Our group of regional water utilities inspects pumping stations and treatment works with cameras and gauges that staff now carry round by hand.
We invite designs for a battery-powered robot chassis on four wheels, all of which steer, to carry this equipment.

1. Quantity: 100 a year under a framework contract. We expect a middle-priced product, neither the cheapest nor a showpiece.
2. It carries 80 kg on a flat top. Our equipment plates have six M5 screws in two rows 265 mm apart, three to a row at 158 mm pitch.
3. The equipment needs 12 V at up to 5 A and a CAN connection beside it.
4. Laden, it drives at 2 m/s, climbs 10° ramps and mounts 40 mm steps.
5. One charge lasts an eight-hour shift on level floors.
6. With its wheels straight it is at most 700 mm long and 600 mm wide. The equipment stands no more than 350 mm above the ground.
7. It turns on the spot within a 900 mm circle, including the swing of its wheels, and travels at 45° to its heading without turning its body.
8. It weighs no more than 40 kg without equipment, as two people lift it into a van.
9. It works outdoors in rain and wet grit. Unladen, all wheels stay on the ground with one of them raised 10 mm.
10. A stop button works whatever the software does. It stops the laden chassis from full speed within 1 m on the level, and holds it on a 10° ramp.
11. Our own fitters change the battery or a complete wheel unit with hand tools, without cutting or soldering a wire.
12. The maker should be a general machine builder with machining, sheet-metal, welding and assembly shops, and regular suppliers of castings, mouldings, extrusions, gears, springs, electronics, heat treatment and coatings.

**Design reasoning**

**What the ground does to one wheel**

1. I design for 125 kg laden: 80 kg of equipment and about 45 kg of chassis. Each wheel carries 125 × 9.81 / 4 = 307 N.
2. A 10° ramp pulls with 1226 × sin 10° = 213 N, or 5.3 N m at each 200 mm wheel.
3. A wheel rolled against a 40 mm step is pushed back with 307 × 80/60 = 409 N. This push, which acts through the axle, is the worst I allow for on steering and suspension.

**Four wheels that point anywhere**

4. Each wheel gets its own steering motor. A tie rod would save two motors, but turning on the spot needs the left and right wheels turned opposite ways and diagonal travel needs them turned the same way. One fixed rod can't do both.
5. The kingpins stand at x ±175, y ±210 mm. Turning on the spot takes atan(210/175) = 50°, so the lock is 60° each way. A hardened pin in an arc groove stops the wheel at 60.6°.
6. The steering motor can't stand on the kingpin. Motor and gearbox are 135 mm long; above the bearing they would lift the deck past 420 mm, against the 350 allowed. They hang inside the body instead and drive the kingpin by a 15 mm toothed belt, 2:1 after a 40:1 gearbox.
7. The tyre runs 50 mm outboard of the kingpin, and 53 with the suspension links level, so the step puts up to 409 × 0.053 = 22 N m on the steering. The gearbox gives 10.8 × 2 = 21.6 N m; the axis is rated 20 and peaks at 30, which covers the step briefly.
8. One 40 × 65 × 10 crossed roller bearing takes load and tilt together. With the wheel's motor braking at its 22 N m peak, the step tilts it with 409 × 0.189 + 22 = 99 N m. The wheel's offset adds 307 × 0.053 = 16 at right angles, 101 N m in all, against an estimated capacity of 278.

**Drive inside the wheel**

9. A gearmotor beside each wheel loses. Even at the full 600 mm width, a 135 mm unit inboard of a 52 mm tyre ends 15 mm from the body's tunnel, with no room for suspension or steering swing. A direct-drive hub motor needs only an axle.
10. It gives 10 N m rated and 22 peak, and is rated at 191 rpm, which is 2 m/s. On the step, two front wheels need 2 × 307 × 0.08 = 49 N m about its edge. Their motors give 44, and the rear wheels' push adds 440 × 0.06 = 26.
11. Each hub holds a spring-applied 12 N m brake. Four give 480 N at the ground.

**Keeping the tyres flat on uneven paving**

12. Each upright hangs on parallel links 52 mm long. A single arm of that length would tilt the wheel 27° over the 24 mm of travel.
13. The spring's rate is 17.2 N/mm, so the payload sinks the chassis 196 / 17.2 = 11.4 mm. Empty, it has 4 mm of droop. One wheel raised 10 mm moves each corner 10/4 = 2.5 mm.
14. Bracket, post, upright and links are 6061-T6. The 6 mm pivot pins are stainless 420 at 50 HRC, because the step puts an estimated 26 N m on a lower pivot.

**A deck that passes its load straight to the kingpins**

15. A 12 mm 6061-T6 top frame carries the four steering bearings. Six blind M5 nuts in the deck stand on spacers on this frame, so the 2 mm deck doesn't carry the payload in bending.
16. The frame's side rails are weakest at a 9 mm hole, where 16 × 12 mm remains. An evenly spread payload bends one with 196 × 0.165 − 131 × 0.113 = 17.5 N m, or 46 MPa. If it alone took the step's 99 N m too, that would add 258 MPa and pass the yield of 276; the body's share must be worked out.
17. Floor, walls and panels are 5052-H32 sheet, 1.5 and 2 mm thick, on eight posts. The body is a cross in plan, with the wheels in its corners.
18. The deck's corners are cut, so it reaches 326 mm from the centre and stays inside the circle that the turned tyres sweep.

**Water, power and the stop**

19. A foam strip under the deck is squeezed from 4 to 2.7 mm on a continuous wall round the belts and electronics. The hubs have a shaft seal, an O-ring and a membrane vent.
20. The battery is a 36 V, 20 Ah lithium iron phosphate pack. It stands low in the middle and lifts out through the frame's window.
21. A stop button stands at each end, as one at the rear can't be reached from in front. The front one ends 3 mm behind the tyres' foremost line. Each has two normally closed contacts, in series with those of the other. One drops the contactor; the other kills the line that enables the drivers and holds the brakes off. The steering motors are then shorted, which damps the braked wheels' swing.
22. The wheel cables end in keyed sockets on the side housings. The phase cable has 215 mm between its ties, of which full lock takes 190. The deck's cables hang in a 280 mm loop, of which the open deck takes 240.

**Making 100 a year**

- Sheet parts: laser cut, folded and mostly powder coated, with no press tools.
- Top frame: laser-cut outline, then milled bearing seats.
- Steering brackets, posts, uprights, damper forks, links and pivot caps: milled from 6061-T6 and anodised.
- Kingpins, hub shells and covers: turned 6061-T6.
- Axles: 42CrMo4, with a hardened and ground seal track, nickel plated.
- Tyres: natural rubber, the only part with its own mould. Their 123 mm bore stretches onto a 126 mm seat.
- Bought: motor kits, brakes, gearmotors, bearings, belts, dampers, drivers, battery, controls, connectors and hinges.

**Assembly and service**

1. Fit noses, bars and posts to the floor, then the electronics.
2. Build the top frame with bearings, encoders and loose steering motors. Set the sides in place, screw the frame to the posts and add the end panels.
3. Build each corner on the bench, and lift it into its bearing from below.
4. Fit pulleys and belts. Draw each belt to 320 N a span with its jack screw, then clamp the motor.
5. Add the walls round the belts, plugs, battery and strap, then the hinged deck.
6. To change a wheel unit, put the chassis on blocks, open the deck, slacken the belt, take out four kingpin screws, free the cable ties, pull two plugs and lower the corner.

**Check against the brief**

- Payload 80 kg and screw pattern: met with the load centred; well off centre, the nearest damper reaches its buffer.
- 12 V at 5 A: not shown for a lasting load. Converter, fuse and socket are all rated 5 A, with no reserve, and a fuse should run at some 80%; all three must go up a size. CAN: met. Their place: met. The sockets stand in a row over the right side housing and begin 70 mm outboard of the screws; between the screw rows, the equipment's plates would need an opening for them.
- Speed: 2.0 m/s at the motors' rated 191 rpm, with nothing in hand for squashed tyres; to be tested laden and with the battery nearly empty. As they will squash, the drivers' limit must go from the model's 191 to 205 rpm, enough for 2 m/s on a rolling radius of 93 mm; the controller still holds the chassis to 2 m/s, by the radius found in that test. The motors can follow: with 1.25 ohm and 1.1 N m/A, 36 V drives 10 N m at up to (36 − 9 × 1.25) / 1.1 = 22.5 rad/s, or 215 rpm. Ramp: met, 5.3 N m plus rolling drag against 10 rated.
- 40 mm step: torque suffices for the front wheels. The rear ones, at the edge, carry 1226 × 210/340 = 757 N and need 61 N m: their motors' 44, and 280 N of push from front wheels loaded with 469. A high load makes this worse, so it must be worked out with the equipment's height; grip when wet is to be tested. The lowest screw heads are 46.7 mm up at full bump, before the tyres squash.
- Eight hours: to be tested without equipment, missed with it at 5 A. 720 Wh allows a mean of 90 W with no reserve; equipment drawing 60 W on top cuts it to 4.8 hours. The battery must hold (90 + 60) × 8 = 1200 Wh plus the steering brakes' draw and a reserve, which adds over 4 kg; its room must be worked out.
- Size: met, 620 × 526 mm, deck at 318.
- Turning circle: met, under 800 mm. Diagonal travel: met, 60°.
- Mass: missed, an estimated 46.6 kg with 0.7 kg of cables, and over 50 with the larger battery. Hub motors, steering drives and battery make up more than half. For the lift the battery must come out; does the buyer accept that? It leaves 46.6 − 6.5 = 40.1 kg, still just over 40, and steering brakes add to it. So weight must be saved, and the chassis weighed with them.
- Weather: to be tested by spray, and with wet grit on the links' unsealed bushes.
- One wheel raised 10 mm: met, 2.5 of 4 mm.
- Stop: independent of software, as the buttons' contacts themselves break both lines. 2² / (2 × 480/125) = 0.52 m plus the brakes' reaction time; to be tested. A high load takes grip from the wheels behind, which lengthens the stop. The brakes in front, with 240 N, would tip the chassis if the common centre of gravity lay above 210 × 1226/240 = 1073 mm. So the buyer must say how high the equipment's lies. Holding on the ramp: to be tested with the steering brakes asked for below. The hubs' brakes give 480 N against 213, but without those the braked wheels may creep round their kingpins and let the chassis settle downhill.
- Service: met, but heavy equipment must come off before the deck opens, and a new wheel unit needs its steering zero stored.
- Price: not costed; quotes are needed before release.

Weak spots I don't accept:

- The steering has no holding brake, so a wheel parked on a slope can creep round its kingpin. Each steering motor needs a spring-applied one, released by the enable line; the 12 V supply, and the room among the cables under the motors, must be worked out again.

- At 30 N m the belt pulls 940 N, more than twice its preload, so one span goes slack. It needs 470 N a span, not 320; belt and gearbox must be checked for that, and tooth jump must be tested.
- At full lock and bump the tyre clears the end panel by an estimated 1.8 mm, too little for tolerances and grit. Turning on the spot takes only 50°, so the stop groove must be shortened.

Weak spot I accept:
- Laden, only 8.6 mm of bump travel remains.

The larger battery and the steering brakes are not yet in the model that follows. They hold up its release, as do the other open points above, the buyer's answer on the lift and the weight to be saved for it. They also bring the laden chassis past 80 + 50 = 130 kg, so the sums made for 125 must be redone.

design.py (build123d, millimetres) builds the pieces and their assembly, and ends with product, the parts list, where each made piece names the folder of its shop programs. Its other words: bodies: what moves as one, the first standing still; joins: how the copies of a body hold; joints: a tree, each at 0 in the pose drawn; stops: copies that meet at the end of a range; loops: pins that close a linkage; couples: gears, screws, belts and cables; rolls: how it runs on the floor; springs: their two ends; cables: drawn only; order: each copy with the way it comes from, and how far; show: about six seconds of the product at work; along: threaded on before the wire is fixed; carries: the load of its use; yearly: how many are made in a year; spec: the ratings, loads, sizes and flows of such a product; drives: what moves each axis; tools: tool points with their payload; tolerances: datums, sizes and fits that matter, by piece. Part 1 of 4:

FILE: design.py
"""Four-wheel-steering robot chassis four steered, sprung hub motors under a hinged deck."""
import math

from build123d import *
from build123d.topology.shape_core import SkipClean


# ---------------------------------------------------------------- main sizes
WIDTH, HEIGHT = 526, 318                      # to the deck's top face
WHEELBASE, TRACK, WHEEL_D = 420, 450, 200
AXLE_Z = WHEEL_D / 2
SCRUB = 50                                    # steering axis inboard of the tyre's middle
KING_X, KING_Y = TRACK / 2 - SCRUB, WHEELBASE / 2
STEER = 60                                    # lock to each side
CLEAR = {3: 3.4, 4: 4.5, 5: 5.5, 6: 6.6}
PITCH = {3: 0.5, 4: 0.7, 5: 0.8, 6: 1, 10: 1.5}
CLINCH_HOLE, STANDOFF_HOLE = 6.4, 4.2         # M5 clinch nuts, M3 standoffs
LEAD = 0.4                                    # lead-in of bores and shaft ends
DOWEL_GRIP = 0.02                             # dowels stand in holes reamed so much under size
PANEL_PLAY, BARREL_FLAT = 0.5, 1              # cut-outs clear their barrels when coated; a flat keeps a socket from turning

# ---------------------------------------------------------------- deck
DECK_L, DECK_END, DECK_SIDE = 564, 328, 368
DECK_T, DECK_R, SKIRT = 2, 2, 21
DECK_SEAM = 0.2                               # open seams at the skirt's corners
FRONT_DROP, REAR_DROP = (141, 123, 38), (123, 115, 30.5)  # half width above, half width below, depth
DECK_UNDER = HEIGHT - DECK_T
PAYLOAD_X, PAYLOAD_PITCH = 132.5, 158
PAYLOAD_NUT = 10                              # closed nuts, each standing on a spacer of the top frame
REST_X, REST_Y, REST_PITCH = 113, 222.5, 21
REST_W, REST_H = 14, 20
DECK_HOLE, DECK_WASHER, DECK_SCREW = 6, (5.1, 13, 1), 12
RIB_X, RIB_W, RIB_L, RIB_WALL = 30, 10, 490, 1.5   # two tubes under the deck bridge the top frame's window
SPACER_ALONG, SPACER_BESIDE = 36, (45.5, -35)  # spacers in each belt's loop and beside each kingpin hold the deck off the pulleys
STRIP_W, STRIP_T, STRIP_SQUEEZE = 5, 4, 1.3   # sponge strip under the deck
SOCKET_X, SOCKET_PITCH, SOCKET_D, PORT_D = 220, 51, 16, 24      # a row over the right side housing, outboard of the equipment's plates
HINGE_X, HINGE_W, HINGE_OUT, HINGE_Z = 69, 62, 12, 288
HINGE_Y = DECK_L / 2 + HINGE_OUT
HINGE_PITCH, WING_PITCH, HINGE_UP, HINGE_DOWN, LEAF_T = 42, 33, 7, 24.5, 5
DECK_OPEN = 100                               # where the tails on the hinges' wings meet their bases
SPACER_T, SPACER_W, SPACER_H = 4, 64, 26

# ---------------------------------------------------------------- body
SHEET, BEND_R, WALL, WALL_R = 2, 2, 1.5, 1.5       # floor and panels; side housings and tunnel walls
FLOOR_Z, FLOOR_GAP = 82, 0.3
FLOOR_TOP = FLOOR_Z + SHEET
TUNNEL_X, BAY_X, BAY_Y = 98, 258, 83          # outer faces of the tunnel and of the side housings
BAY_TOP, BAY_STEP_X = DECK_UNDER - STRIP_T + STRIP_SQUEEZE, 127.3
RISER_Y, SILL_Z = 236, 126
LIP_H, LIP_W, LIP_SCREW = 24, 159, (45, 98)   # floor's lip in the side housing
PANEL_Y, PANEL_TOP, RETURN_Y = DECK_L / 2 - SPACER_T, 290, 195
EAR_X, EAR_TOP, TAB_X, TAB_Z, RELIEF = 108, 148, 58, 115, 2.5
RECESS_W, RECESS_H, RECESS_DEEP, CONTROL_Z = 180, 67, 30, 189
CONTROL_Y = PANEL_Y - RECESS_DEEP
POWER_X, METER_X, STOP_X, RESET_X, CHARGE_X = 72, 42, 0, -41, -71
BUTTON_D, METER_D, CHARGE_HOLE, CHARGE_PITCH = 16, 22, 20, 23
NOTCH_W, NOTCH_R = 3.2, 13                    # key notch of a 22 mm cut-out to IEC 60947-5-1
BULKHEADS = {"Phase": (132, 262), "Sensor": (132, 236), "Encoder": (206.5, 262)}       # a corner's sockets in the side housing
BULKHEAD_D = {"Phase": 16, "Sensor": 13, "Encoder": 13}
BULKHEAD_BEHIND, BULKHEAD_FLANGE, BULKHEAD_THREAD, BULKHEAD_PLUG = 10, 2.5, 9, 40
VENT_AT, VENT_D = (60, 130), 12
POST, POST_SCREW_Z = 12, (167, 252)
END_POST, MID_POST = (TUNNEL_X - WALL - POST / 2, 205), (108.5, BAY_Y - WALL - POST / 2)
BAR_T, BAR_X, BAR_BACK = 12, 141, 197
BAR_FRONT = [(141, 230), (116, 230), (112, 235), (58, 227)]
BAR_WAIST = [(64, 215, 8), (80, BAR_BACK, 1)]       # cut away between the posts
NOSE_W, NOSE_L, NOSE_H, NOSE_CUT = 104, 30, 22, (9, 11)
NOSE_SCREW, NOSE_POCKET = (38, 13), (26, 22, 18)       # the pocket opens downward
PAD_W, PAD_T, PAD_H, PAD_SCREW, PAD_CUT = 70, 6, 32, (22, 10), (8, 5)
PAD_SLEEVE = 14                               # takes the screw's preload off the plastic
CLIP_AT, CLIP_W, CLIP_L, CLIP_H = (129, 228), 24, 20, 22
CLIP_SLOT, CLIP_HOLE, CLIP_SCREW_Y = (18, 6), 6, 13

# ---------------------------------------------------------------- top frame and steering drive
FRAME_T = 12
FRAME_TOP = DECK_UNDER - REST_H
FRAME_Z = FRAME_TOP - FRAME_T
WALL_H = FRAME_Z - FLOOR_GAP - FLOOR_Z
FRAME_END = PANEL_Y - SHEET - FLOOR_GAP
FRAME_EDGE = [(140, 8, 5), (127, 21, 6), (127, 128, 10), (162, 151, 10), (193, 151, 10), (220, 178, 12), (220, 218.8, 20), (179.8, 259, 20), (100, 259, 6), (100, FRAME_END, 2)]
WINDOW_X, WINDOW_Y, WINDOW_NECK = 92, 92, 25  # the battery's window stays inside the tunnel walls, so that the frame roofs the wheel arches
FRAME_RELIEF, END_RELIEF, RELIEF_DEEP = [(102, 108, 6), (122, 108, 6), (122, 190, 6), (102, 190, 6)], [(90, 253, 6), (90, 271, 6)], 10
CLAMP_HOLE, CLAMP_AT = 9, [(114.5, 45), (88, 230)]
COAMING_X, COAMING_Y, COAMING_R = 125.7, 255.5, 36.8       # the wall round the belts on which the deck seals
COAMING_IN, COAMING_OUT = 33, 155             # its directions before and after the bend round a kingpin
FOOT_W, FOOT_OUT, FOOT_SCREW, FOOT_RELIEF = 14, 12, 8, (1.5, 4.5)
ROLLER_D, ROLLER_OD, ROLLER_W, ROLLER_LIP = 40, 65, 10, 58        # crossed roller bearing 4010
ROLLER_PROUD = 0.15                           # it stands out of its seat, so that the ring clamps it
ROLLER_Z = FRAME_Z - ROLLER_PROUD
RING_OD, RING_FLAT, RING_T, RING_PCD, RING_SCREWS = 82, 36, 4, 73, 6     # the flat lies along the deck's corner
STOP_R, STOP_W, STOP_DEEP, STOP_ANGLE = 49, 7, 4.5, 60
STOP_PIN, STOP_L, STOP_SEAT = 6, 24, 10
BELT_PITCH, BELT_W, BELT_T, BIG_TEETH, SMALL_TEETH = 5, 15, 1.9, 40, 20     # 450-5MGT-15
BELT_SPAN, BELT_ANGLE, PULLEY_W, PULLEY_FLANGE, FLANGE_OVER = 149.15, 39, 16.5, 1, 2.2
BIG_D, SMALL_D = (n * BELT_PITCH / math.pi - 1.14 for n in (BIG_TEETH, SMALL_TEETH))
PULLEY_Z = FRAME_TOP + 0.5 + PULLEY_FLANGE    # where the teeth begin
MOTOR_X = KING_X - BELT_SPAN * math.cos(math.radians(BELT_ANGLE))
MOTOR_Y = KING_Y - BELT_SPAN * math.sin(math.radians(BELT_ANGLE))
GEAR_D, GEAR_L, GEAR_PILOT, GEAR_PCD, GEAR_SHAFT, MOTOR_D, MOTOR_L = 52, 60, 28, 45, 12, 57, 75
TAKE_UP, SHAFT_HOLE = 1.5, 24                 # the motor slides so far each way along its belt: in to take the belt, out to tension it
SLIDE_T, SLIDE_D, SLIDE_TAB, SLIDE_TAB_H = 3, 56, 26, 11.5       # the plate on which it does so, and the tab for the jack screw
JACK_D, JACK_L, JACK_Z, JACK_EDGE = 5, 16, 6, 30       # the screw bears on an edge of the frame, so far behind the motor's axis
JACK_TAB = JACK_EDGE + TAKE_UP + SLIDE_T      # the tab's inner face
GEAR_Z, GEAR_THREAD = FRAME_Z - SLIDE_T, 11
MOTOR_SCREW, MOTOR_WASHER = 25, (9, 0.8)
SHAFT_STEP, PULLEY_HUB, PULLEY_WELL = SLIDE_T + 4, 16, (52, 5.5)
KING_FLANGE, KING_PILOT, KING_PILOT_L, KING_SCREW = 46, 12, 6, 11
KING_DOWEL, KING_DOWEL_L, KING_DOWEL_X, KING_DOWEL_SEAT, KING_DOWEL_HOLE = 5, 32, -15, 8, 5.1
HEAD_R, HEAD_PITCH, HEAD_H = 50, 14, 7.5      # steering encoder's read head

# ---------------------------------------------------------------- suspension; x from the steering axis, outboard
MEMBER_T, MEMBER_W, REBATE, BOLT_Y = 12, 40, 1.5, 13.5
LINK, LINK_SPAN, LINK_GAP = 52, 49, 74
LINK_DROP = math.sqrt(LINK ** 2 - LINK_SPAN ** 2)
LINK_H, LINK_T, LINK_EYE = 11, 12, 13
LINK_SLOT, LINK_SLOT_X, LINK_HOLE = (11, 4.5), 11, 3
PIN_D, PIN_L, PIN_PLAY, PIN_SEAT, PIN_HOLE = 6, 78, 0.04, 5.2, 4
BUSH_D, BUSH_L, BUSH_FLANGE = 8, 6, (12, 1)
CAP_H, CAP_STEP, CAP_EAR, CAP_L, CAP_SCREWS, CAP_BORE = 21, 14.2, 9.2, 32, (14, 26), (8, 7.5)
SLEEVE_D, SLEEVE_BORE, SLEEVE_L, SLEEVE_SEAT = 6, 4.5, 10, 4       # a hollow dowel round each screw of a cap
SLEEVE_PLAY, CAP_TAP = 0.5, 13.5              # the dowel's room in the cap; the screws' threads in the members
LINK_Y = MEMBER_W / 2 + CAP_STEP / 2
OUTER_X, OUTER_Z, MEMBER_END = 1, 147, 7
INNER_X, INNER_Z = OUTER_X - LINK_SPAN, OUTER_Z + LINK_DROP
BRACKET_TOP, BRACKET_T, BRACKET_TIP, TIP_W, TAPER_X = 274, 12, 33, 24, -8
BRACKET_BACK, BRACKET_H = INNER_X + MEMBER_T / 2 - REBATE, 34
REBATE_H = BRACKET_H + 0.4
BRACKET_BOLTS = [(-BOLT_Y, 6), (BOLT_Y, 6), (0, 24)]       # across, down from the top
BRACKET_DOWELS, DOWEL_D, DOWEL_L, DOWEL_SEAT = [(-BOLT_Y, 27), (BOLT_Y, 27)], 6, 16, 7       # they take the wheel's drive and braking moment
SHOCK_X, SHOCK_TOP, SHOCK_FOOT = -24, 248, 125
SHOCK_L = SHOCK_TOP - SHOCK_FOOT
EYE_D, EYE_W, EYE_BOLT, EYE_GAP, EYE_ROOM, EYE_R = 16, 14, 8, 14.4, 11.5, 4.2
LUG_BORE, LUG_GRIP, FORK_GRIP, EYE_THREAD, FORK_H = 16, 20, 35, 11, 20
FORK_L = OUTER_X - MEMBER_T / 2 + REBATE - SHOCK_X
FORK_THREAD = 11                              # the drill's point stays clear of the reamed eye
BUMP, DROOP = 20, 4                           # from where the empty robot stands
COIL_OD, COIL_WIRE, COIL_L, COIL_FREE, COIL_TURNS, COIL_FOOT = 32, 3.8, 66, 70.5, 5.5, 33
TUBE_D, TUBE_TOP = 22, 67
PRELOAD_COLLAR_D = 33                         # passes the inner post over its whole thread
COIL_PILOT, COIL_PILOT_L = 24, 3              # centres the spring on collar and seat
CLAMP_GAP, AXLE_CAP_H = 0.2, 12

# ---------------------------------------------------------------- hub motor; z from the tyre's middle, outboard
TYRE_W, CROWN_R, SHOULDER_R = 52, 45, 8
TREADS, GROOVE_W, GROOVE_DEEP = 18, 1.5, 1.5
BIG_HOLE, SMALL_HOLE = (15, 79), (5, 86)      # across, on radius
SEAT_R, SEAT_HALF, FLANGE_R, FLANGE_T = 63, 20, 67, 4
TYRE_GRIP, BEAD_R = 1.5, FLANGE_R + 0.4       # stretched onto its knurled seat, free of the flanges' rims
COVER_PCD, COVER_SCREWS, DOME_R, DOME_Z = 119, 6, 47, -31
STATOR_D, STACK, SLOTS, MAGNET_ID, MAGNET_OD = 101, 30, 27, 102, 111
BEARING_D, BEARING_OD, BEARING_W, BEARING_LIP = 17, 35, 10, 30           # 6003
BEARING_SEAT, JOURNAL = BEARING_OD - 0.02, BEARING_D - 0.01              # N7, as the outer ring turns, and g6
SEAL_OD, SEAL_W, COVER_BEARING_Z = 28, 4, -25
SHELL_END, SHELL_BOSS_R, SHELL_FLAT_R, COVER_END, COVER_BOSS_R = 34, 24, 38, -41, 20       # outboard face
SPIGOT_L, O_RING, O_GROOVE, O_RING_Z = 4.7, (108, 1.5), (2, 1.15), -17.5       # bore and cord; the groove's width, and its depth from the shell's bore
HUB_VENT_D, HUB_VENT_PITCH, HUB_VENT_R = 6, 0.75, 45       # in the outboard face
TARGET_OD, TARGET_ID, TARGET_T, TARGET_SEAT = 46, 38, 2, 0.6       # encoder ring
AXLE_RING, AXLE_WASHER, AXLE_NUT = (15.05, 21, 1.5), (15, 28, 2.5), 7    # steel on both faces of the upright
AXLE_SEAT = OUTER_X + MEMBER_T / 2 - SCRUB
AXLE_SHOULDER = AXLE_SEAT + AXLE_RING[2]
AXLE_CLAMP, AXLE_FLAT, AXLE_THREAD, AXLE_TAIL, AXLE_BORE = 15, 6, 14, 11.5, 9
AXLE_SHANK, SEAL_TRACK = AXLE_CLAMP - 0.1, BEARING_D - 0.08       # plated, the shank slips into the upright and the h11 track through the bearing
UPRIGHT_END = AXLE_Z - AXLE_FLAT + CLAMP_GAP
STATOR_SEAT, COLLAR_D, COLLAR_Z = 20, 22, -8
BRAKE_D, BRAKE_Z, BRAKE_PCD, STATOR_HUB = 60, -4, 46, 30
ARMATURE_Z, DISC_T, BRAKE_PLATE_T, DISC_GAP, DISC_R = 11, 1.5, 1.4, 0.1, (21, 28)       # two discs, each under a steel plate
BRAKE_PILOT, BRAKE_PILOT_PLAY = 34, 0.1       # centres the discs' carrier on the brake
BRAKE_PIN, BRAKE_PIN_TIP, BRAKE_PIN_L, BRAKE_PIN_CONE = 5, 2, 6, 2.5     # the carrier's pointed drive pins
BRAKE_PIN_HOLE, BRAKE_PIN_SINK = (5.4, 7), 7.4       # their countersunk holes in the shell
SLOT_ROOT, SLOT_TOP, SLOT_MOUTH = (35.5, 3.8), (49, 6.6), 2              # the stator's slots: radius and width
KEY_W, KEY_L, KEY_Z, KEY_DEEP = 6, 18, 5, 3.5                            # DIN 6885 A 6 x 6 x 18
WAY_W, WAY_L, WAY_Z = 8, 15, -16.5            # the cables' way out of the axle
HUB_LEADS = [(4.5, -1.6, -12), (3, 2.3, -16)]       # phase and sensor cable: diameter, across the axle, along it

# ---------------------------------------------------------------- electrics
BATTERY = (170, 160, 160)
FOAM_W, FOAM_T, FOAM_AT, FOAM_SQUEEZE = 30, 6, 60, (1.6, 1.5)       # squeezed under the battery, and over it
BATTERY_Z = FLOOR_TOP + FOAM_T - FOAM_SQUEEZE[0]
BATTERY_TOP = BATTERY_Z + BATTERY[2]
STRAP_Z = BATTERY_TOP + FOAM_T - FOAM_SQUEEZE[1]
OUTLET_X, OUTLET_Y, OUTLET, OUTLET_NOSE, OUTLET_PLUG = -42, -30, (37, 30, 16), (31, 14, 10), 40       # the pack's shrouded socket
HANDLE_X, HANDLE_L, HANDLE_H = 72, 100, 26
STRAP_W, STRAP_PLAY, STRAP_FOOT, STRAP_SCREW_Y = 30, 1.5, 103, 95
CHOCK_X, CHOCK_L, CHOCK_H, CHOCK_FOOT, CHOCK_SCREW = BATTERY[0] / 2 + STRAP_PLAY, 120, 45, 24, (15, 40)       # the battery's side stops
DRIVER_X, DRIVER, DRIVER_Z, DRIVER_PITCH = 190, (31, 150, 97), 94, 140
WHEEL_PLUGS, STEERING_PLUGS, DRIVER_HEADER, DRIVER_PLUG = (-52, -38, -22, -7, 22, 38, 52), (-52, -38, -7, 7, 38, 52), 10, 10
POWER_PLUG_Y, PLUG_W, POWER_PLUG_W = 7, 12, 24       # a wheel driver's supply plug is twice as wide as the others
RESISTOR, RESISTOR_X, RESISTOR_PITCH, RESISTOR_EAR = (40, 120, 10), 136, 132, 2       # a braking resistor on the floor of each side housing
PLATE_FOOT, PLATE_SCREW = 26, (16, 50)
BOARD, BOARD_T, BOARD_Y, BOARD_PITCH, STANDOFF = (140, 64), 1.6, -190, (130, 54), 8
PLUG_Y, PLUG_X = 24, {"12V": -54, "CAN left": -40.5, "reset": -26.5, "contactor": -12, "stop": 5, "CAN pack": 19, "CAN right": 34.5, "CAN deck": 51}       # on the board
CONVERTER, CONVERTER_X, CONVERTER_Y = (64, 44, 24), 36, -129
CONTACTOR_AT, FUSE_AT, BLOCK_AT, UNIT_PITCH = (0, 130), (-40, 178), (40, 178), 48
BEND = 4                                      # a cable's bend radius, in diameters
TIE_MOUNT, TIE_OUT = (12.5, 3.2), 5.5         # a tied cable's middle stands so far off the face
POST_TIE, PHASE_TIE, SENSOR_TIE, LANE_TIE, LOOP_TIE, DECK_TIE_Y, RAIL_TIE = (-10, 215), (141, 240), (150, 140), (100, 121), (185, 250), 205, (115, 60)

SIDES = (-1, 1)
QUARTERS = [(-1, -1), (1, -1), (-1, 1), (1, 1)]
UP, DOWN, RIGHT, LEFT, REAR, FRONT = (0, 0, 1), (0, 0, -1), (1, 0, 0), (-1, 0, 0), (0, 1, 0), (0, -1, 0)
STANDING, HANGING = (Align.CENTER, Align.CENTER, Align.MIN), (Align.CENTER, Align.CENTER, Align.MAX)


# ================================================================ helpers
def at(x=0, y=0, z=0, up=UP, along=None):
    """A place whose z points along up, and whose x points along along."""
    return Plane((x, y, z), x_dir=along or (REAR if abs(up[0]) > 0.5 else RIGHT), z_dir=up).location


def quartered(x, y):
    return [(sx * x, sy * y) for sx, sy in QUARTERS]


def polar(r, angle, x=0, y=0):
    return x + r * math.cos(math.radians(angle)), y + r * math.sin(math.radians(angle))


def mirrored(half):
    """An outline that is symmetric about x = 0, from its right half."""
    return [*half, *[(-x, *rest) for x, *rest in reversed(half)]]


def fourfold(quarter):
    """An outline that is symmetric about both axes, from its first quarter."""
    return mirrored([*[(x, -y, *r) for x, y, *r in reversed(quarter)], *quarter])


def outline(corners, plane=Plane.XY):
    """A sketch through corners (x, y), or (x, y, radius) where they are rounded."""
    ring = [c[:2] for c in corners]
    if sum(a[0] * b[1] - a[1] * b[0] for a, b in zip(ring, ring[1:] + ring[:1])) < 0:
        ring.reverse()
    with BuildSketch(plane) as sketch:
        Polygon(*ring, align=None)
        for x, y, *radius in corners:
            if radius and radius[0]:
                fillet(sketch.vertices().sort_by_distance((x, y, 0))[0], radius[0])
    return sketch.sketch


def band(points, width, radius=0):
    """The corners of a band along points (x, y), or (x, y, radius of its middle); with an inner bend radius, the section of a bent sheet."""
    ways = [(Vector(b[:2]) - Vector(a[:2])).normalized() for a, b in zip(points, points[1:])]
    left, right = [], []
    for (x, y, *middle), a, b in zip(points, ways[:1] + ways, ways + ways[-1:]):
        shift = Vector(-a.Y - b.Y, a.X + b.X) * (width / 2 / (1 + a.dot(b)))
        inner = middle[0] - width / 2 if middle else radius
        turn = a.cross(b).Z if inner else 0
        radii = (inner, inner + width) if turn > 0 else (inner + width, inner) if turn < 0 else (0, 0)
        left.append((x + shift.X, y + shift.Y, radii[0]))
        right.append((x - shift.X, y - shift.Y, radii[1]))
    return right + left[::-1]


def bore(places, d, depth, lead=0):
    """Flat-bottomed holes that go in against the z of a place, or of several, with a lead-in at the mouth."""
    with Locations(places):
        Cylinder(d / 2, depth, align=HANGING, mode=Mode.SUBTRACT)
        if lead:
            Cone(d / 2, d / 2 + lead, lead, align=HANGING, mode=Mode.SUBTRACT)


def tapped(places, d, depth):
    """Blind threads: the tap's depth at the major diameter, and the core hole three pitches on."""
    bore(places, d, depth)
    bore(places, d - PITCH[d], depth + 3 * PITCH[d])


def socket_hole(place, d, depth):
    """The cut-out for a barrel that has a flat toward the place's +x."""
    with BuildSketch(Plane(place)) as hole:
        Circle((d + PANEL_PLAY) / 2)
        with Locations(((d + PANEL_PLAY) / 2, 0)):
            Rectangle(2 * BARREL_FLAT, d, mode=Mode.SUBTRACT)
    extrude(hole.sketch, amount=-depth, mode=Mode.SUBTRACT)


def make_turned(*profile):
    """A round part from its half section (radius, z)."""
    with BuildPart() as part:
        revolve(outline(profile, Plane.XZ), Axis.Z)
    return part.part


def make_sleeve(inside, outside, length):
    return make_turned((inside / 2, 0), (outside / 2, 0), (outside / 2, length), (inside / 2, length))


# ================================================================ deck and body
DECK_OUTLINE = fourfold([(WIDTH / 2, DECK_SIDE / 2), (DECK_END / 2, DECK_L / 2)])
PAYLOAD_HOLES = [(s * PAYLOAD_X, k * PAYLOAD_PITCH) for s in SIDES for k in (-1, 0, 1)]
REST_HOLES = [(x, y + s * REST_PITCH / 2) for x, y in quartered(REST_X, REST_Y) for s in SIDES]
HINGE_HOLES, WING_HOLES = ([s * HINGE_X + k * pitch / 2 for s in SIDES for k in SIDES] for pitch in (HINGE_PITCH, WING_PITCH))
POSTS = quartered(*END_POST) + quartered(*MID_POST)
BOARD_HOLES = quartered(BOARD_PITCH[0] / 2, BOARD_PITCH[1] / 2)
CONVERTERS = [(s * CONVERTER_X, CONVERTER_Y) for s in SIDES]
UNIT_HOLES = [(x + s * UNIT_PITCH / 2, y) for x, y in (*CONVERTERS, CONTACTOR_AT, FUSE_AT, BLOCK_AT) for s in SIDES]
CHOCK_HOLES = quartered(CHOCK_X + CHOCK_SCREW[0], CHOCK_SCREW[1])
PLATE_HOLES = quartered(DRIVER_X + PLATE_SCREW[0], PLATE_SCREW[1])
RESISTOR_HOLES = quartered(RESISTOR_X, RESISTOR_PITCH / 2)
NOSE_PLAN = mirrored([(NOSE_W / 2, 0), (NOSE_W / 2, NOSE_L - NOSE_CUT[1]), (NOSE_W / 2 - NOSE_CUT[0], NOSE_L)])
CHARGE_HOLES = [(CHARGE_X + x, z) for x, z in quartered(CHARGE_PITCH / 2, CHARGE_PITCH / 2)]


def make_deck():
    """Origin in the middle of the top face."""
    edge = DECK_T + DECK_R
    with BuildPart() as deck:
        with BuildSketch() as top:
            Polygon(*DECK_OUTLINE, align=None)
            offset(amount=-edge, kind=Kind.INTERSECTION)
        extrude(amount=-DECK_T)
        skirt = band([(-2, -DECK_T / 2), (edge - DECK_T / 2, -DECK_T / 2), (edge - DECK_T / 2, -SKIRT)], DECK_T, DECK_R)
        for side in top.edges():
            out = side.tangent_at(0).cross(Vector(UP))
            out *= math.copysign(1, out.dot(side.center()))
            section = outline(skirt, Plane(side.center(), x_dir=out, z_dir=out.cross(Vector(UP))))
            extrude(section, amount=side.length / 2 - DECK_SEAM, both=True)
            with Locations(at(*tuple(side.center() + out * (edge - DECK_T / 2))[:2], -SKIRT, along=tuple(out))):       # nearly shuts the corner
                Box(DECK_T, side.length + 2 * DECK_R * math.tan(math.pi / 8) - DECK_SEAM, SKIRT - edge - 1, align=STANDING)
        for end, (above, below, depth) in zip(SIDES, (FRONT_DROP, REAR_DROP)):
            drop = outline(mirrored([(below, -depth), (above, -SKIRT)]), Plane.XZ.offset(-end * DECK_L / 2))
            extrude(drop, amount=DECK_T, dir=(0, -end, 0))
        with Locations(*REST_HOLES):
            Hole(DECK_HOLE / 2)
        with Locations(*PAYLOAD_HOLES):
            Hole(CLINCH_HOLE / 2)
        for y, d in ((-SOCKET_PITCH, PORT_D), (0, SOCKET_D), (SOCKET_PITCH, SOCKET_D)):
            socket_hole(at(SOCKET_X, y), d, DECK_T)
        for x in WING_HOLES:
            bore(at(x, DECK_L / 2, HINGE_Z + HINGE_UP - HEIGHT, REAR), CLINCH_HOLE, DECK_T)
    return deck.part


def make_deck_rib():
    """Hangs under z = 0, and stands on the top frame when the deck is shut."""
    with BuildPart() as rib:
        Box(RIB_W, RIB_L, REST_H, align=HANGING)
        with Locations((0, 0, -RIB_WALL)):
            Box(RIB_W - 2 * RIB_WALL, RIB_L, REST_H - 2 * RIB_WALL, align=HANGING, mode=Mode.SUBTRACT)
    return rib.part


def make_floor():
    """A cross that rises to a sill at each end. Origin in the middle of the underside."""
    half, mid = TUNNEL_X - WALL - FLOOR_GAP, SHEET / 2
    lip_x, wing = BAY_X - WALL - mid, BAY_Y - WALL - FLOOR_GAP
    sill, lip_root = SILL_Z - FLOOR_Z + mid, BAY_X - WALL - SHEET - BEND_R
    with BuildPart() as floor:
        run = mirrored([(RISER_Y - mid, mid), (RISER_Y - mid, sill), (PANEL_Y - SHEET - FLOOR_GAP, sill)][::-1])
        extrude(outline(band(run, SHEET, BEND_R), Plane.YZ), amount=half, both=True)
        extrude(outline(fourfold([(lip_root - 1, wing), (half, wing), (half, wing + 20)])), amount=SHEET)
        extrude(outline(band(mirrored([(lip_x, LIP_H), (lip_x, mid)]), SHEET, BEND_R), Plane.XZ), amount=LIP_W / 2, both=True)
        with Locations(*POSTS):
            Hole(CLEAR[6] / 2, SHEET)
        with Locations(*UNIT_HOLES, *RESISTOR_HOLES):
            Hole(CLEAR[4] / 2, SHEET)
        with Locations(*PLATE_HOLES, *CHOCK_HOLES):
            Hole(CLEAR[5] / 2, SHEET)
        with Locations(VENT_AT):
            Hole((VENT_D + PANEL_PLAY) / 2, SHEET)
        with Locations(*[(0, s * STRAP_SCREW_Y) for s in SIDES]):
            Hole(CLINCH_HOLE / 2, SHEET)
        with Locations(*[(x, BOARD_Y + y) for x, y in BOARD_HOLES]):
            Hole(STANDOFF_HOLE / 2, SHEET)
        for sx, sy in QUARTERS:
            bore(at(sx * NOSE_SCREW[0], sy * RISER_Y, NOSE_SCREW[1], (0, sy, 0)), CLEAR[6], SHEET)
            bore(at(sx * (BAY_X - WALL), sy * LIP_SCREW[0], LIP_SCREW[1] - FLOOR_Z, (sx, 0, 0)), CLINCH_HOLE, SHEET)
    return floor.part


def make_side_housing():
    """Origin under the body's middle, at the floor's underside."""
    mid = WALL / 2
    run = [(TUNNEL_X, mid - BAY_Y), (BAY_X - mid, mid - BAY_Y)]
    with BuildPart() as housing:
        extrude(outline(band(run + [(x, -y) for x, y in reversed(run)], WALL, WALL_R)), amount=BAY_TOP - FLOOR_Z)
        with Locations((0, 0, WALL_H)):       # under the top frame
            Box(2 * BAY_STEP_X, DECK_L, BAY_TOP, align=STANDING, mode=Mode.SUBTRACT)
        for s in SIDES:
            for z in POST_SCREW_Z:
                bore(at(MID_POST[0], s * BAY_Y, z - FLOOR_Z, (0, s, 0)), CLEAR[5], WALL)
            bore(at(BAY_X, s * LIP_SCREW[0], LIP_SCREW[1] - FLOOR_Z, RIGHT), CLEAR[5], WALL)
            for name, (x, z) in BULKHEADS.items():
                socket_hole(at(x, s * BAY_Y, z - FLOOR_Z, (0, s, 0)), BULKHEAD_D[name], WALL)
    return housing.part


def make_tunnel_wall():
    """Lies flat, with x from the body's middle toward its end, and y up from the floor's underside."""
    root, end, sill = BAY_Y - WALL, PANEL_Y - SHEET - BEND_R, SILL_Z - FLOOR_Z
    tongue = [(FRAME_END, sill), (FRAME_END, EAR_TOP + RELIEF - FLOOR_GAP - FLOOR_Z), (end, EAR_TOP + RELIEF - FLOOR_GAP - FLOOR_Z)]       # up to the panel's ear
    with BuildPart() as wall:
        extrude(outline([(root, 0), (RISER_Y, 0), (RISER_Y, sill), *tongue, (end, WALL_H), (root, WALL_H)]), amount=WALL / 2, both=True)
        with Locations(*[(END_POST[1], z - FLOOR_Z) for z in POST_SCREW_Z]):
            Hole(CLEAR[5] / 2)
    return wall.part


def make_front_panel():
    """The face lies in y = 0 and looks toward -y; z = 0 is its lower edge beside the tab."""
    mid, flat = SHEET / 2, TUNNEL_X - BEND_R - 1
    ear, top, back = EAR_TOP - SILL_Z, PANEL_TOP - SILL_Z, PANEL_Y - RETURN_Y
    with BuildPart() as panel:
        run = band(mirrored([(TUNNEL_X + mid, back), (TUNNEL_X + mid, mid)]), SHEET, BEND_R)
        extrude(outline(run, Plane.XY.offset(ear + RELIEF)), amount=FRAME_Z - FLOOR_GAP - EAR_TOP - RELIEF)
        face = mirrored([(TAB_X, TAB_Z - SILL_Z, 1), (TAB_X, 0), (EAR_X, 0, 1), (EAR_X, ear, 1), (flat, ear), (flat, top, 1)])
        extrude(outline(face, Plane.XZ), amount=-SHEET)
        bore(at(STOP_X, 0, CONTROL_Z - SILL_Z, FRONT), METER_D + PANEL_PLAY, SHEET)       # for the front stop button; the rear panel's window takes it away
        with Locations(at(STOP_X, 0, CONTROL_Z - SILL_Z + NOTCH_R / 2, FRONT)):
            Box(NOTCH_W, NOTCH_R, SHEET, align=HANGING, mode=Mode.SUBTRACT)
        for s in SIDES:
            for z in POST_SCREW_Z:
                bore(at(s * (TUNNEL_X + SHEET), PANEL_Y - END_POST[1], z - SILL_Z, (s, 0, 0)), CLEAR[5], SHEET)
    return panel.part


def make_rear_panel():
    """The front panel's blank, with the window of the recess and the hinges' nuts."""
    with BuildPart() as panel:
        add(make_front_panel())
        with Locations((0, SHEET / 2, CONTROL_Z - SILL_Z)):
            Box(RECESS_W, SHEET, RECESS_H, mode=Mode.SUBTRACT)
        for x in HINGE_HOLES:
            bore(at(x, 0, HINGE_Z - HINGE_DOWN - SILL_Z, FRONT), CLINCH_HOLE, SHEET)
    return panel.part


def make_control_recess():
    """A tray that opens toward +z; the controls stand on z = 0. Its walls meet corner to corner, and are welded there."""
    mid, deep = SHEET / 2, RECESS_DEEP - SHEET
    with BuildPart() as tray:
        for plane, span, length in ((Plane.XZ, RECESS_W, RECESS_H), (Plane.YZ, RECESS_H, RECESS_W)):
            run = band(mirrored([(span / 2 + mid, deep), (span / 2 + mid, -mid)]), SHEET, BEND_R)
            extrude(outline(run, plane), amount=length / 2 - BEND_R - FLOOR_GAP, both=True)
            for s in SIDES:
                side = band([(s * (span / 2 + mid), BEND_R + 1), (s * (span / 2 + mid), deep)], SHEET)
                extrude(outline(side, plane), amount=(length - FLOOR_GAP) / 2, both=True)
        for x, d in ((POWER_X, BUTTON_D), (METER_X, METER_D), (STOP_X, METER_D), (RESET_X, BUTTON_D)):
            bore(at(x), d + PANEL_PLAY, SHEET)
        with Locations(*[(x, -NOTCH_R / 2) for x in (METER_X, STOP_X)]):
            Box(NOTCH_W, NOTCH_R, SHEET, align=HANGING, mode=Mode.SUBTRACT)
        bore(at(CHARGE_X), CHARGE_HOLE, SHEET)
        for x, y in CHARGE_HOLES:
            bore(at(x, y), CLEAR[3], SHEET)
    return tray.part


def make_post():
    length = FRAME_Z - FLOOR_TOP
    with BuildPart() as post:
        Box(POST, POST, length, align=STANDING)
        tapped(at(up=DOWN), 6, 15)
        tapped(at(z=length), 6, 15)
        for z in POST_SCREW_Z:
            bore(at(POST / 2, 0, z - FLOOR_TOP, RIGHT), 5, POST)
    return post.part


def make_floor_bar():
    """Origin on the top face, between the posts' screws; the outer end of the robot is +y."""
    y0 = END_POST[1]
    with BuildPart() as bar:
        edge = [*[(x, y - y0, r) for x, y, r in BAR_WAIST], (BAR_X, BAR_BACK - y0, 1), *[(x, y - y0, r) for (x, y), r in zip(BAR_FRONT, (1, 6.5, 1, 10))]]
        extrude(outline(mirrored(edge)), amount=-BAR_T)
        for s in SIDES:
            bore(at(s * END_POST[0]), CLEAR[6], BAR_T)
            bore(at(s * CLIP_AT[0], CLIP_AT[1] - CLIP_SCREW_Y - y0), 4, BAR_T)
    return bar.part


def nose_pocket():
    with BuildSketch() as pocket:
        with Locations((0, NOSE_L / 2)):
            RectangleRounded(*NOSE_POCKET[:2], 6.5)
    return pocket.sketch


def make_nose_mount():
    """Stands on z = 0 with its back in y = 0."""
    with BuildPart() as nose:
        extrude(outline(NOSE_PLAN), amount=NOSE_H)
        extrude(nose_pocket(), amount=NOSE_POCKET[2], mode=Mode.SUBTRACT)
        for s in SIDES:
            tapped(at(s * PAD_SCREW[0], NOSE_L, PAD_SCREW[1], REAR), 10, 18)
            tapped(at(s * NOSE_SCREW[0], 0, NOSE_SCREW[1], FRONT), 6, 13)
    return nose.part


def make_nose_pad():
    """Lies on z = 0, with its screws on y = 0."""
    with BuildPart() as pad:
        foot = 1 - PAD_SCREW[1]
        extrude(outline(mirrored([(PAD_W / 2 - PAD_CUT[0], foot, 2), (PAD_W / 2, foot + PAD_CUT[1], 2), (PAD_W / 2, foot + PAD_H, 2)])), amount=PAD_T)
        with Locations(*[(s * PAD_SCREW[0], 0) for s in SIDES]):
            Hole(PAD_SLEEVE / 2 + 0.1)
    return pad.part


def make_cable_bracket():
    """A channel that stands on z = 0, with its slotted web's face in y = 0."""
    mid = SHEET / 2
    with BuildPart() as clip:
        run = [(-CLIP_L, mid), (-mid, mid), (-mid, CLIP_H - mid), (-CLIP_L, CLIP_H - mid)]
        extrude(outline(band(run, SHEET, BEND_R), Plane.YZ), amount=CLIP_W / 2, both=True)
        with BuildSketch(Plane.XZ):
            with Locations((0, CLIP_H / 2)):
                SlotOverall(*CLIP_SLOT)
        extrude(amount=SHEET, mode=Mode.SUBTRACT)
        bore(at(0, -CLIP_SCREW_Y, CLIP_H), CLIP_HOLE, SHEET)       # for the key
        bore(at(0, -CLIP_SCREW_Y, SHEET), CLEAR[4], SHEET)
    return clip.part


def make_hinge_spacer():
    """Lies on z = 0, with its screws on y = 0; it stands out past the leaf toward +x."""
    with BuildPart() as spacer:
        with BuildSketch():
            with Locations(((SPACER_W - HINGE_W) / 2, SPACER_H / 2 - 7.5)):
                RectangleRounded(SPACER_W, SPACER_H, 1)
            with GridLocations(HINGE_PITCH, 0, 2, 1):
                Circle(CLEAR[5] / 2, mode=Mode.SUBTRACT)
        extrude(amount=SPACER_T)
    return spacer.part


def make_deck_rest():
    """Tapped through: screwed to the top frame from below, and to the deck from above."""
    with BuildPart() as rest:
        with BuildSketch():
            SlotCenterToCenter(REST_PITCH, REST_W)
        extrude(amount=REST_H)
        bore([at(s * REST_PITCH / 2, 0, REST_H) for s in SIDES], 5, REST_H)
    return rest.part


def make_driver_plate():
    """Spreads the heat of two drivers; it stands in x = 0 with its foot toward +x."""
    with BuildPart() as plate:
        run = [(PLATE_FOOT, SHEET / 2), (0, SHEET / 2), (0, DRIVER_Z + DRIVER[2] - FLOOR_TOP)]
        extrude(outline(band(run, SHEET, BEND_R), Plane.XZ), amount=DRIVER[1] / 2 + 1, both=True)
        for s in SIDES:
            bore(at(PLATE_SCREW[0], s * PLATE_SCREW[1], SHEET), CLINCH_HOLE, SHEET)
            bore(at(SHEET / 2, s * DRIVER_PITCH / 2, DRIVER_Z + DRIVER[2] / 2 - FLOOR_TOP, RIGHT), CLEAR[4], SHEET)
    return plate.part


def make_battery_strap():
    mid = SHEET / 2
    leg, top = BATTERY[1] / 2 + STRAP_PLAY + mid, STRAP_Z + mid - FLOOR_TOP
    with BuildPart() as strap:
        extrude(outline(band(mirrored([(STRAP_FOOT, mid), (leg, mid), (leg, top)]), SHEET, BEND_R), Plane.YZ), amount=STRAP_W / 2, both=True)
        for s in SIDES:
            bore(at(0, s * STRAP_SCREW_Y, SHEET), CLEAR[5], SHEET)
    return strap.part


def make_battery_stop():
    """An angle with its face to the battery in x = 0, and its foot toward +x."""
    mid = SHEET / 2
    with BuildPart() as stop:
        extrude(outline(band([(CHOCK_FOOT, mid), (mid, mid), (mid, CHOCK_H)], SHEET, BEND_R), Plane.XZ), amount=CHOCK_L / 2, both=True)
        for s in SIDES:
            bore(at(CHOCK_SCREW[0], s * CHOCK_SCREW[1], SHEET), CLINCH_HOLE, SHEET)
    return stop.part


def make_battery_pad():
    with BuildPart() as pad:
        with BuildSketch():
            RectangleRounded(FOAM_W, FOAM_W, 3)
        extrude(amount=FOAM_T)
    return pad.part


def make_controller_board():
    with BuildPart() as board:
        with BuildSketch():
            Rectangle(*BOARD)
            with Locations(*BOARD_HOLES):
                Circle(1.6, mode=Mode.SUBTRACT)
        extrude(amount=BOARD_T)
    return board.part


# ================================================================ steering
KINGPINS, MOTORS = quartered(KING_X, KING_Y), quartered(MOTOR_X, MOTOR_Y)
BELT_WAYS = [math.degrees(math.atan2(k[1] - m[1], k[0] - m[0])) for k, m in zip(KINGPINS, MOTORS)]
RING_WAYS = [math.degrees(math.atan2(sy, sx)) for sx, sy in QUARTERS]
RING_HOLES = [polar(RING_PCD / 2, way + 360 * (k + 0.5) / RING_SCREWS, *c) for c, way in zip(KINGPINS, RING_WAYS) for k in range(RING_SCREWS)]
MOTOR_HOLES = [polar(GEAR_PCD / 2, way + 90 * k, *c) for c, way in zip(MOTORS, BELT_WAYS) for k in range(4)]
HEAD_HOLES = [(x + s * HEAD_PITCH / 2, y) for x, y in quartered(KING_X, KING_Y - HEAD_R) for s in SIDES]
SPACER_HOLES = [polar(SPACER_ALONG, way, *c) for c, way in zip(MOTORS, BELT_WAYS)] + quartered(*polar(*SPACER_BESIDE, KING_X, KING_Y))
KING_HOLES = quartered(KING_SCREW, KING_SCREW)
CLAMP_HOLES = [p for c in CLAMP_AT for p in quartered(*c)]
JACK_AT, JACK_SLOPE = polar(-JACK_EDGE, BELT_ANGLE, MOTOR_X, MOTOR_Y), math.tan(math.radians(BELT_ANGLE))
FRAME_WINDOW = [(102, 66, 4), (WINDOW_X, 76, 4), (WINDOW_X, WINDOW_Y, 6), (JACK_AT[0] + (JACK_AT[1] - WINDOW_Y) * JACK_SLOPE, WINDOW_Y, 4),
                (WINDOW_NECK, JACK_AT[1] + (JACK_AT[0] - WINDOW_NECK) / JACK_SLOPE, 8), (WINDOW_NECK, 132, 8), (70, 170, 8), (70, 238, 8)]
KING_SHOULDER, KING_SEAT = ROLLER_Z - BRACKET_TOP, ROLLER_D - 0.01       # g5, for a clamped ring
COAMING_TIP = polar(COAMING_R / math.cos(math.radians(COAMING_OUT - COAMING_IN) / 2), (COAMING_IN + COAMING_OUT) / 2 - 90, KING_X, KING_Y)
COAMING_RUN = [(COAMING_X, COAMING_TIP[1] - (COAMING_TIP[0] - COAMING_X) * math.tan(math.radians(COAMING_IN)), WALL_R + WALL / 2), (*COAMING_TIP, COAMING_R),
               (COAMING_TIP[0] + (COAMING_Y - COAMING_TIP[1]) / math.tan(math.radians(COAMING_OUT)), COAMING_Y, WALL_R + WALL / 2)]
COAMING_FEET = [((COAMING_X, 98), 180), (polar(-10, COAMING_IN, *polar(COAMING_R, COAMING_IN - 90, KING_X, KING_Y)), COAMING_IN - 90),
                ((130, COAMING_Y), 270), ((14, COAMING_Y), 270)]       # on the wall, and the way out from it
COAMING_HOLES = [hole for root, way in COAMING_FEET for hole in quartered(*polar(FOOT_SCREW, way, *root))]


def stop_groove(x, y):
    """The arc in which a bracket's stop pin runs, on the inboard side of the kingpin at x, y."""
    with BuildSketch() as groove:
        SlotArc(Edge.make_three_point_arc(*[polar(STOP_R, (180 if x > 0 else 0) + k * STOP_ANGLE, x, y) for k in (-1, 0, 1)]), STOP_W)
    return groove.sketch


def belt_slots(centres, width):
    """Slots round centres, an equal number to each motor, that lie along its belt."""
    ways = [way for way in BELT_WAYS for _ in range(len(centres) // len(BELT_WAYS))]
    return [Pos(*centre) * SlotCenterToCenter(2 * TAKE_UP, width, rotation=way, mode=Mode.PRIVATE) for centre, way in zip(centres, ways)]


def frame_reliefs():
    return [*[outline([(sx * x, sy * y, radius) for x, y, radius in FRAME_RELIEF]) for sx, sy in QUARTERS],
            *[outline(mirrored([(x, s * y, radius) for x, y, radius in END_RELIEF])) for s in SIDES]]


def frame_blank():
    with BuildSketch() as blank:
        add(outline(fourfold(FRAME_EDGE)))
        add(outline(fourfold(FRAME_WINDOW)), mode=Mode.SUBTRACT)
        with Locations(*CLAMP_HOLES):
            Circle(CLAMP_HOLE / 2, mode=Mode.SUBTRACT)
    return blank.sketch


def make_top_frame():
    """Carries the four steering bearings and motors. Origin in the middle of the underside."""
    slots = belt_slots(MOTOR_HOLES, CLEAR[4])
    with BuildPart() as frame:
        extrude(frame_blank(), amount=FRAME_T)
        seats = [at(x, y, 0, DOWN) for x, y in KINGPINS]
        bore(seats, ROLLER_LIP, FRAME_T)
        bore(seats, ROLLER_OD, ROLLER_W - ROLLER_PROUD, LEAD)
        extrude([stop_groove(x, y).face() for x, y in KINGPINS], amount=STOP_DEEP, dir=UP, mode=Mode.SUBTRACT)
        extrude([relief.face() for relief in frame_reliefs()], amount=RELIEF_DEEP, dir=UP, mode=Mode.SUBTRACT)
        extrude([slot.face() for slot in slots], amount=FRAME_T, dir=UP, mode=Mode.SUBTRACT)
        tapped([at(x, y, 0, DOWN) for x, y in HEAD_HOLES], 3, 7)
        tapped([at(x, y, FRAME_T) for x, y in COAMING_HOLES], 3, 7.5)
        for holes, d in ((MOTORS, SHAFT_HOLE), (POSTS, CLEAR[6]), (REST_HOLES, CLEAR[5]), (RING_HOLES, 4), (PAYLOAD_HOLES + SPACER_HOLES, 6)):
            with Locations(*holes):
                Hole(d / 2)
    return frame.part

def make_motor_slide():
    """Lies under z = 0, between gearbox and top frame, with the kingpin toward +x. Its jack screw draws the motor back, and then keeps it from creeping in."""
    mid = SLIDE_T / 2
    with BuildPart() as slide:
        Cylinder(SLIDE_D / 2, SLIDE_T, align=HANGING)
        tab = band([(0, -mid), (-JACK_TAB - mid, -mid), (-JACK_TAB - mid, SLIDE_TAB_H)], SLIDE_T, SLIDE_T)
        extrude(outline(tab, Plane.XZ), amount=SLIDE_TAB / 2, both=True)
        Hole(GEAR_PILOT / 2 + 0.1)
        with PolarLocations(GEAR_PCD / 2, 4):
            Hole(CLEAR[4] / 2)
        bore(at(-JACK_TAB, 0, JACK_Z, RIGHT), JACK_D, SLIDE_T)
    return slide.part


def belt_plan(small, big):
    """The area round a circle at the motor, which is the origin, and one at the kingpin on +x."""
    lean = 90 + math.degrees(math.asin((big - small) / BELT_SPAN))
    with BuildSketch() as plan:
        with BuildLine():
            a = ThreePointArc(polar(small, lean), (-small, 0), polar(small, -lean))
            b = ThreePointArc(polar(big, -lean, BELT_SPAN), (BELT_SPAN + big, 0), polar(big, lean, BELT_SPAN))
            Line(a @ 1, b @ 0)
            Line(b @ 1, a @ 0)
        make_face()
    return plan.sketch


def make_coaming():
    """A quarter of the wall that stands on the top frame, from a side housing round a kingpin to the middle of the end."""
    relief, high = FOOT_RELIEF
    with BuildPart() as coaming:
        extrude(outline(band([(COAMING_X, BAY_Y - WALL), *COAMING_RUN, (FLOOR_GAP / 2, COAMING_Y)], WALL)), amount=BAY_TOP - FRAME_TOP)
        for root, way in COAMING_FEET:
            place = Location((*root, 0), (0, 0, way))
            with Locations(place):
                Box(2 * WALL, FOOT_W + 2 * relief, high, align=STANDING, mode=Mode.SUBTRACT)
            foot = band([(FOOT_OUT, WALL / 2), (0, WALL / 2), (0, high)], WALL, WALL_R)
            extrude(outline(foot, Plane(place * Plane.XZ.location)), amount=FOOT_W / 2, both=True)
            bore(place * Pos(FOOT_SCREW, 0, WALL), CLEAR[3], WALL)
    return coaming.part


def make_mirrored_coaming():
    with BuildPart() as coaming:
        add(make_coaming())
        mirror(about=Plane.YZ, mode=Mode.REPLACE)
    return coaming.part


def make_bearing_ring():
    """Its flat looks toward +x."""
    with BuildPart() as ring:
        with BuildSketch():
            Circle(RING_OD / 2)
            with Locations((RING_FLAT + RING_OD / 2, 0)):
                Rectangle(RING_OD, RING_OD, mode=Mode.SUBTRACT)
            Circle(ROLLER_LIP / 2, mode=Mode.SUBTRACT)
            with PolarLocations(RING_PCD / 2, RING_SCREWS, 180 / RING_SCREWS):
                Circle(CLEAR[4] / 2, mode=Mode.SUBTRACT)
        extrude(amount=RING_T)
    return ring.part


KINGPIN_PROFILE = [
    (KING_PILOT / 2 - 0.01 - LEAD, -KING_PILOT_L), (KING_PILOT / 2 - 0.01, LEAD - KING_PILOT_L), (KING_PILOT / 2 - 0.01, 0), (KING_FLANGE / 2, 0),
    (KING_FLANGE / 2, KING_SHOULDER), (KING_SEAT / 2, KING_SHOULDER), (KING_SEAT / 2, KING_SHOULDER + ROLLER_W - 1), (KING_SEAT / 2 - 0.5, KING_SHOULDER + ROLLER_W - 0.5),
    (KING_PILOT / 2 - 0.01, KING_SHOULDER + ROLLER_W - 0.5), (KING_PILOT / 2 - 0.01, KING_SHOULDER + ROLLER_W + 4), (KING_PILOT / 2 - 0.51, KING_SHOULDER + ROLLER_W + 4.5)]


def make_kingpin():
    """Stands on the bracket at z = 0; its seat ends short of the bearing's face, so that the pulley clamps the ring."""
    with BuildPart() as pin:
        revolve(outline([(0, KINGPIN_PROFILE[0][1]), *KINGPIN_PROFILE, (0, KINGPIN_PROFILE[-1][1])], Plane.XZ), Axis.Z)
        with Locations(*KING_HOLES):
            Hole(CLEAR[5] / 2)
        with Locations((KING_DOWEL_X, 0)):
            Hole(KING_DOWEL_HOLE / 2)
    return pin.part


# ================================================================ suspension
BRACKET_SIDE = [(BRACKET_BACK, 0), (BRACKET_BACK, -BRACKET_H), (-14, -38.5, 13), (-3, -BRACKET_T, 8.5), (BRACKET_TIP, -BRACKET_T), (BRACKET_TIP, 0)]
BRACKET_PLAN = [(BRACKET_BACK, -MEMBER_W / 2), (TAPER_X, -MEMBER_W / 2), (BRACKET_TIP, -TIP_W / 2, 8), (BRACKET_TIP, TIP_W / 2, 8), (TAPER_X, MEMBER_W / 2), (BRACKET_BACK, MEMBER_W / 2)]
MEMBER_TAPS = [z for k in CAP_SCREWS for z in (k, LINK_GAP - k)]


def eye_slot(back, mouth):
    """The corners of the slot that takes a damper's eye, from its closed end to its mouth."""
    return [(back, -EYE_GAP / 2, EYE_R), (mouth, -EYE_GAP / 2), (mouth, EYE_GAP / 2), (back, EYE_GAP / 2, EYE_R)]


def pivot_holes():
    """Two pin bores through a member, and the caps' threads and dowel seats in both its edges; the lower pivot is the origin."""
    for s in SIDES:
        bore([at(0, s * MEMBER_W / 2, z, (0, s, 0)) for z in (0, LINK_GAP)], PIN_D, MEMBER_W / 2, LEAD)
        screws = [at(0, s * MEMBER_W / 2, z, (0, s, 0)) for z in MEMBER_TAPS]
        tapped(screws, 4, CAP_TAP)
        bore(screws, SLEEVE_D, SLEEVE_SEAT, LEAD)


def make_steering_bracket():
    """Origin on the steering axis, in the top face."""
    with BuildPart() as bracket:
        extrude(outline(BRACKET_SIDE, Plane.XZ), amount=MEMBER_W / 2, both=True)
        extrude(outline(BRACKET_PLAN), amount=-2 * BRACKET_H, mode=Mode.INTERSECT)
        extrude(outline(eye_slot(SHOCK_X - EYE_ROOM, BRACKET_TIP), Plane.XY.offset(-BRACKET_T)), amount=-BRACKET_H, mode=Mode.SUBTRACT)
        for s in SIDES:
            eye = at(SHOCK_X, s * MEMBER_W / 2, SHOCK_TOP - BRACKET_TOP, (0, s, 0))
            bore(eye, EYE_BOLT, MEMBER_W / 2)
            bore(eye, LUG_BORE, (MEMBER_W - LUG_GRIP) / 2)
        bore(at(), KING_PILOT, BRACKET_T + 6, LEAD)
        tapped([at(x, y) for x, y in KING_HOLES], 5, BRACKET_T + 2)
        bore(at(KING_DOWEL_X), KING_DOWEL - DOWEL_GRIP, KING_DOWEL_SEAT, LEAD)
        bore([at(BRACKET_BACK, y, -down, LEFT) for y, down in BRACKET_DOWELS], DOWEL_D - DOWEL_GRIP, DOWEL_SEAT)
        for y, down in BRACKET_BOLTS:
            tapped(at(BRACKET_BACK, y, -down, LEFT), 6, 12 if y else 9)
    return bracket.part


def make_inner_post():
    top = BRACKET_TOP - INNER_Z
    with BuildPart() as post:
        with Locations((0, 0, -MEMBER_END)):
            Box(MEMBER_T, MEMBER_W, top + MEMBER_END, align=STANDING)
        with Locations((MEMBER_T / 2, 0, top)):       # rebate for the bracket
            Box(2 * REBATE, MEMBER_W, REBATE_H, align=HANGING, mode=Mode.SUBTRACT)
        pivot_holes()
        for y, down in BRACKET_BOLTS:
            bore(at(MEMBER_T / 2, y, top - down, RIGHT), CLEAR[6], MEMBER_T)
        bore([at(-MEMBER_T / 2, y, top - down, LEFT) for y, down in BRACKET_DOWELS], DOWEL_D - DOWEL_GRIP, MEMBER_T, LEAD)
        bore(at(-STOP_R - INNER_X, 0, top), STOP_PIN - DOWEL_GRIP, STOP_SEAT, LEAD)
    return post.part


def make_upright():
    """The axle lies in a slot that opens downward; its flat stands proud of the end, so that the cap clamps it."""
    axle, fork, end = AXLE_Z - OUTER_Z, SHOCK_FOOT - OUTER_Z, UPRIGHT_END - OUTER_Z
    with BuildPart() as upright:
        with Locations((0, 0, end)):
            Box(MEMBER_T, MEMBER_W, LINK_GAP + MEMBER_END - end, align=STANDING)
        with Locations((-MEMBER_T / 2, 0, fork)):     # groove for the fork
            Box(2 * REBATE, MEMBER_W, FORK_H + 0.1, mode=Mode.SUBTRACT)
        bore(at(MEMBER_T / 2, 0, axle, RIGHT), AXLE_CLAMP, MEMBER_T)
        with Locations((0, 0, axle)):
            Box(MEMBER_T, AXLE_CLAMP, AXLE_CLAMP, align=HANGING, mode=Mode.SUBTRACT)
        pivot_holes()
        for s in SIDES:
            bore(at(MEMBER_T / 2, s * BOLT_Y, fork, RIGHT), CLEAR[6], MEMBER_T)
            tapped(at(0, s * BOLT_Y, end, DOWN), 5, 11)
    return upright.part


def make_axle_cap():
    """Hangs under z = 0, where it bears on the axle's flat and takes the motor's torque."""
    with BuildPart() as cap:
        Box(MEMBER_T, MEMBER_W, AXLE_CAP_H, align=HANGING)
        with Locations(*[(0, s * BOLT_Y) for s in SIDES]):
            Hole(CLEAR[5] / 2)
    return cap.part


FORK_SIDE = [(FORK_L, -FORK_H / 2), (FORK_L, FORK_H / 2), (-FORK_H / 2, FORK_H / 2, 9), (-FORK_H / 2, -FORK_H / 2, 9)]


def make_shock_fork():
    """Origin on the damper's lower bolt."""
    with BuildPart() as fork:
        extrude(outline(FORK_SIDE, Plane.XZ), amount=MEMBER_W / 2, both=True)
        extrude(outline(eye_slot(EYE_ROOM, -FORK_H)), amount=FORK_H, both=True, mode=Mode.SUBTRACT)
        bore(at(0, MEMBER_W / 2, 0, REAR), EYE_BOLT, MEMBER_W)
        for s in SIDES:
            bore(at(0, s * MEMBER_W / 2, 0, (0, s, 0)), LUG_BORE, (MEMBER_W - FORK_GRIP) / 2)
            tapped(at(FORK_L, s * BOLT_Y, 0, RIGHT), 6, FORK_THREAD)
    return fork.part


def link_side():
    with BuildSketch() as side:
        Rectangle(LINK, LINK_H)
        with GridLocations(LINK, 0, 2, 1):
            Circle(LINK_EYE / 2)
        fillet([v for v in side.vertices() if abs(abs(v.Y) - LINK_H / 2) < 0.01], 6)
    return side.sketch


def make_link():
    """Origin in its middle; the eyes lie on x."""
    with BuildPart() as link:
        extrude(link_side(), amount=LINK_T / 2, both=True)
        with BuildSketch():
            with GridLocations(2 * LINK_SLOT_X, 0, 2, 1):
                SlotOverall(*LINK_SLOT)
            Circle(LINK_HOLE / 2)
        extrude(amount=LINK_T, both=True, mode=Mode.SUBTRACT)
        for sx, sz in QUARTERS:
            bore(at(sx * LINK / 2, 0, sz * LINK_T / 2, (0, 0, sz)), BUSH_D, LINK_T / 2, 0.3)
    return link.part


def cap_plan():
    with BuildSketch() as plan:
        Rectangle(MEMBER_T, CAP_L, align=(Align.CENTER, Align.MAX))
        Circle(MEMBER_T / 2)
    return plan.sketch
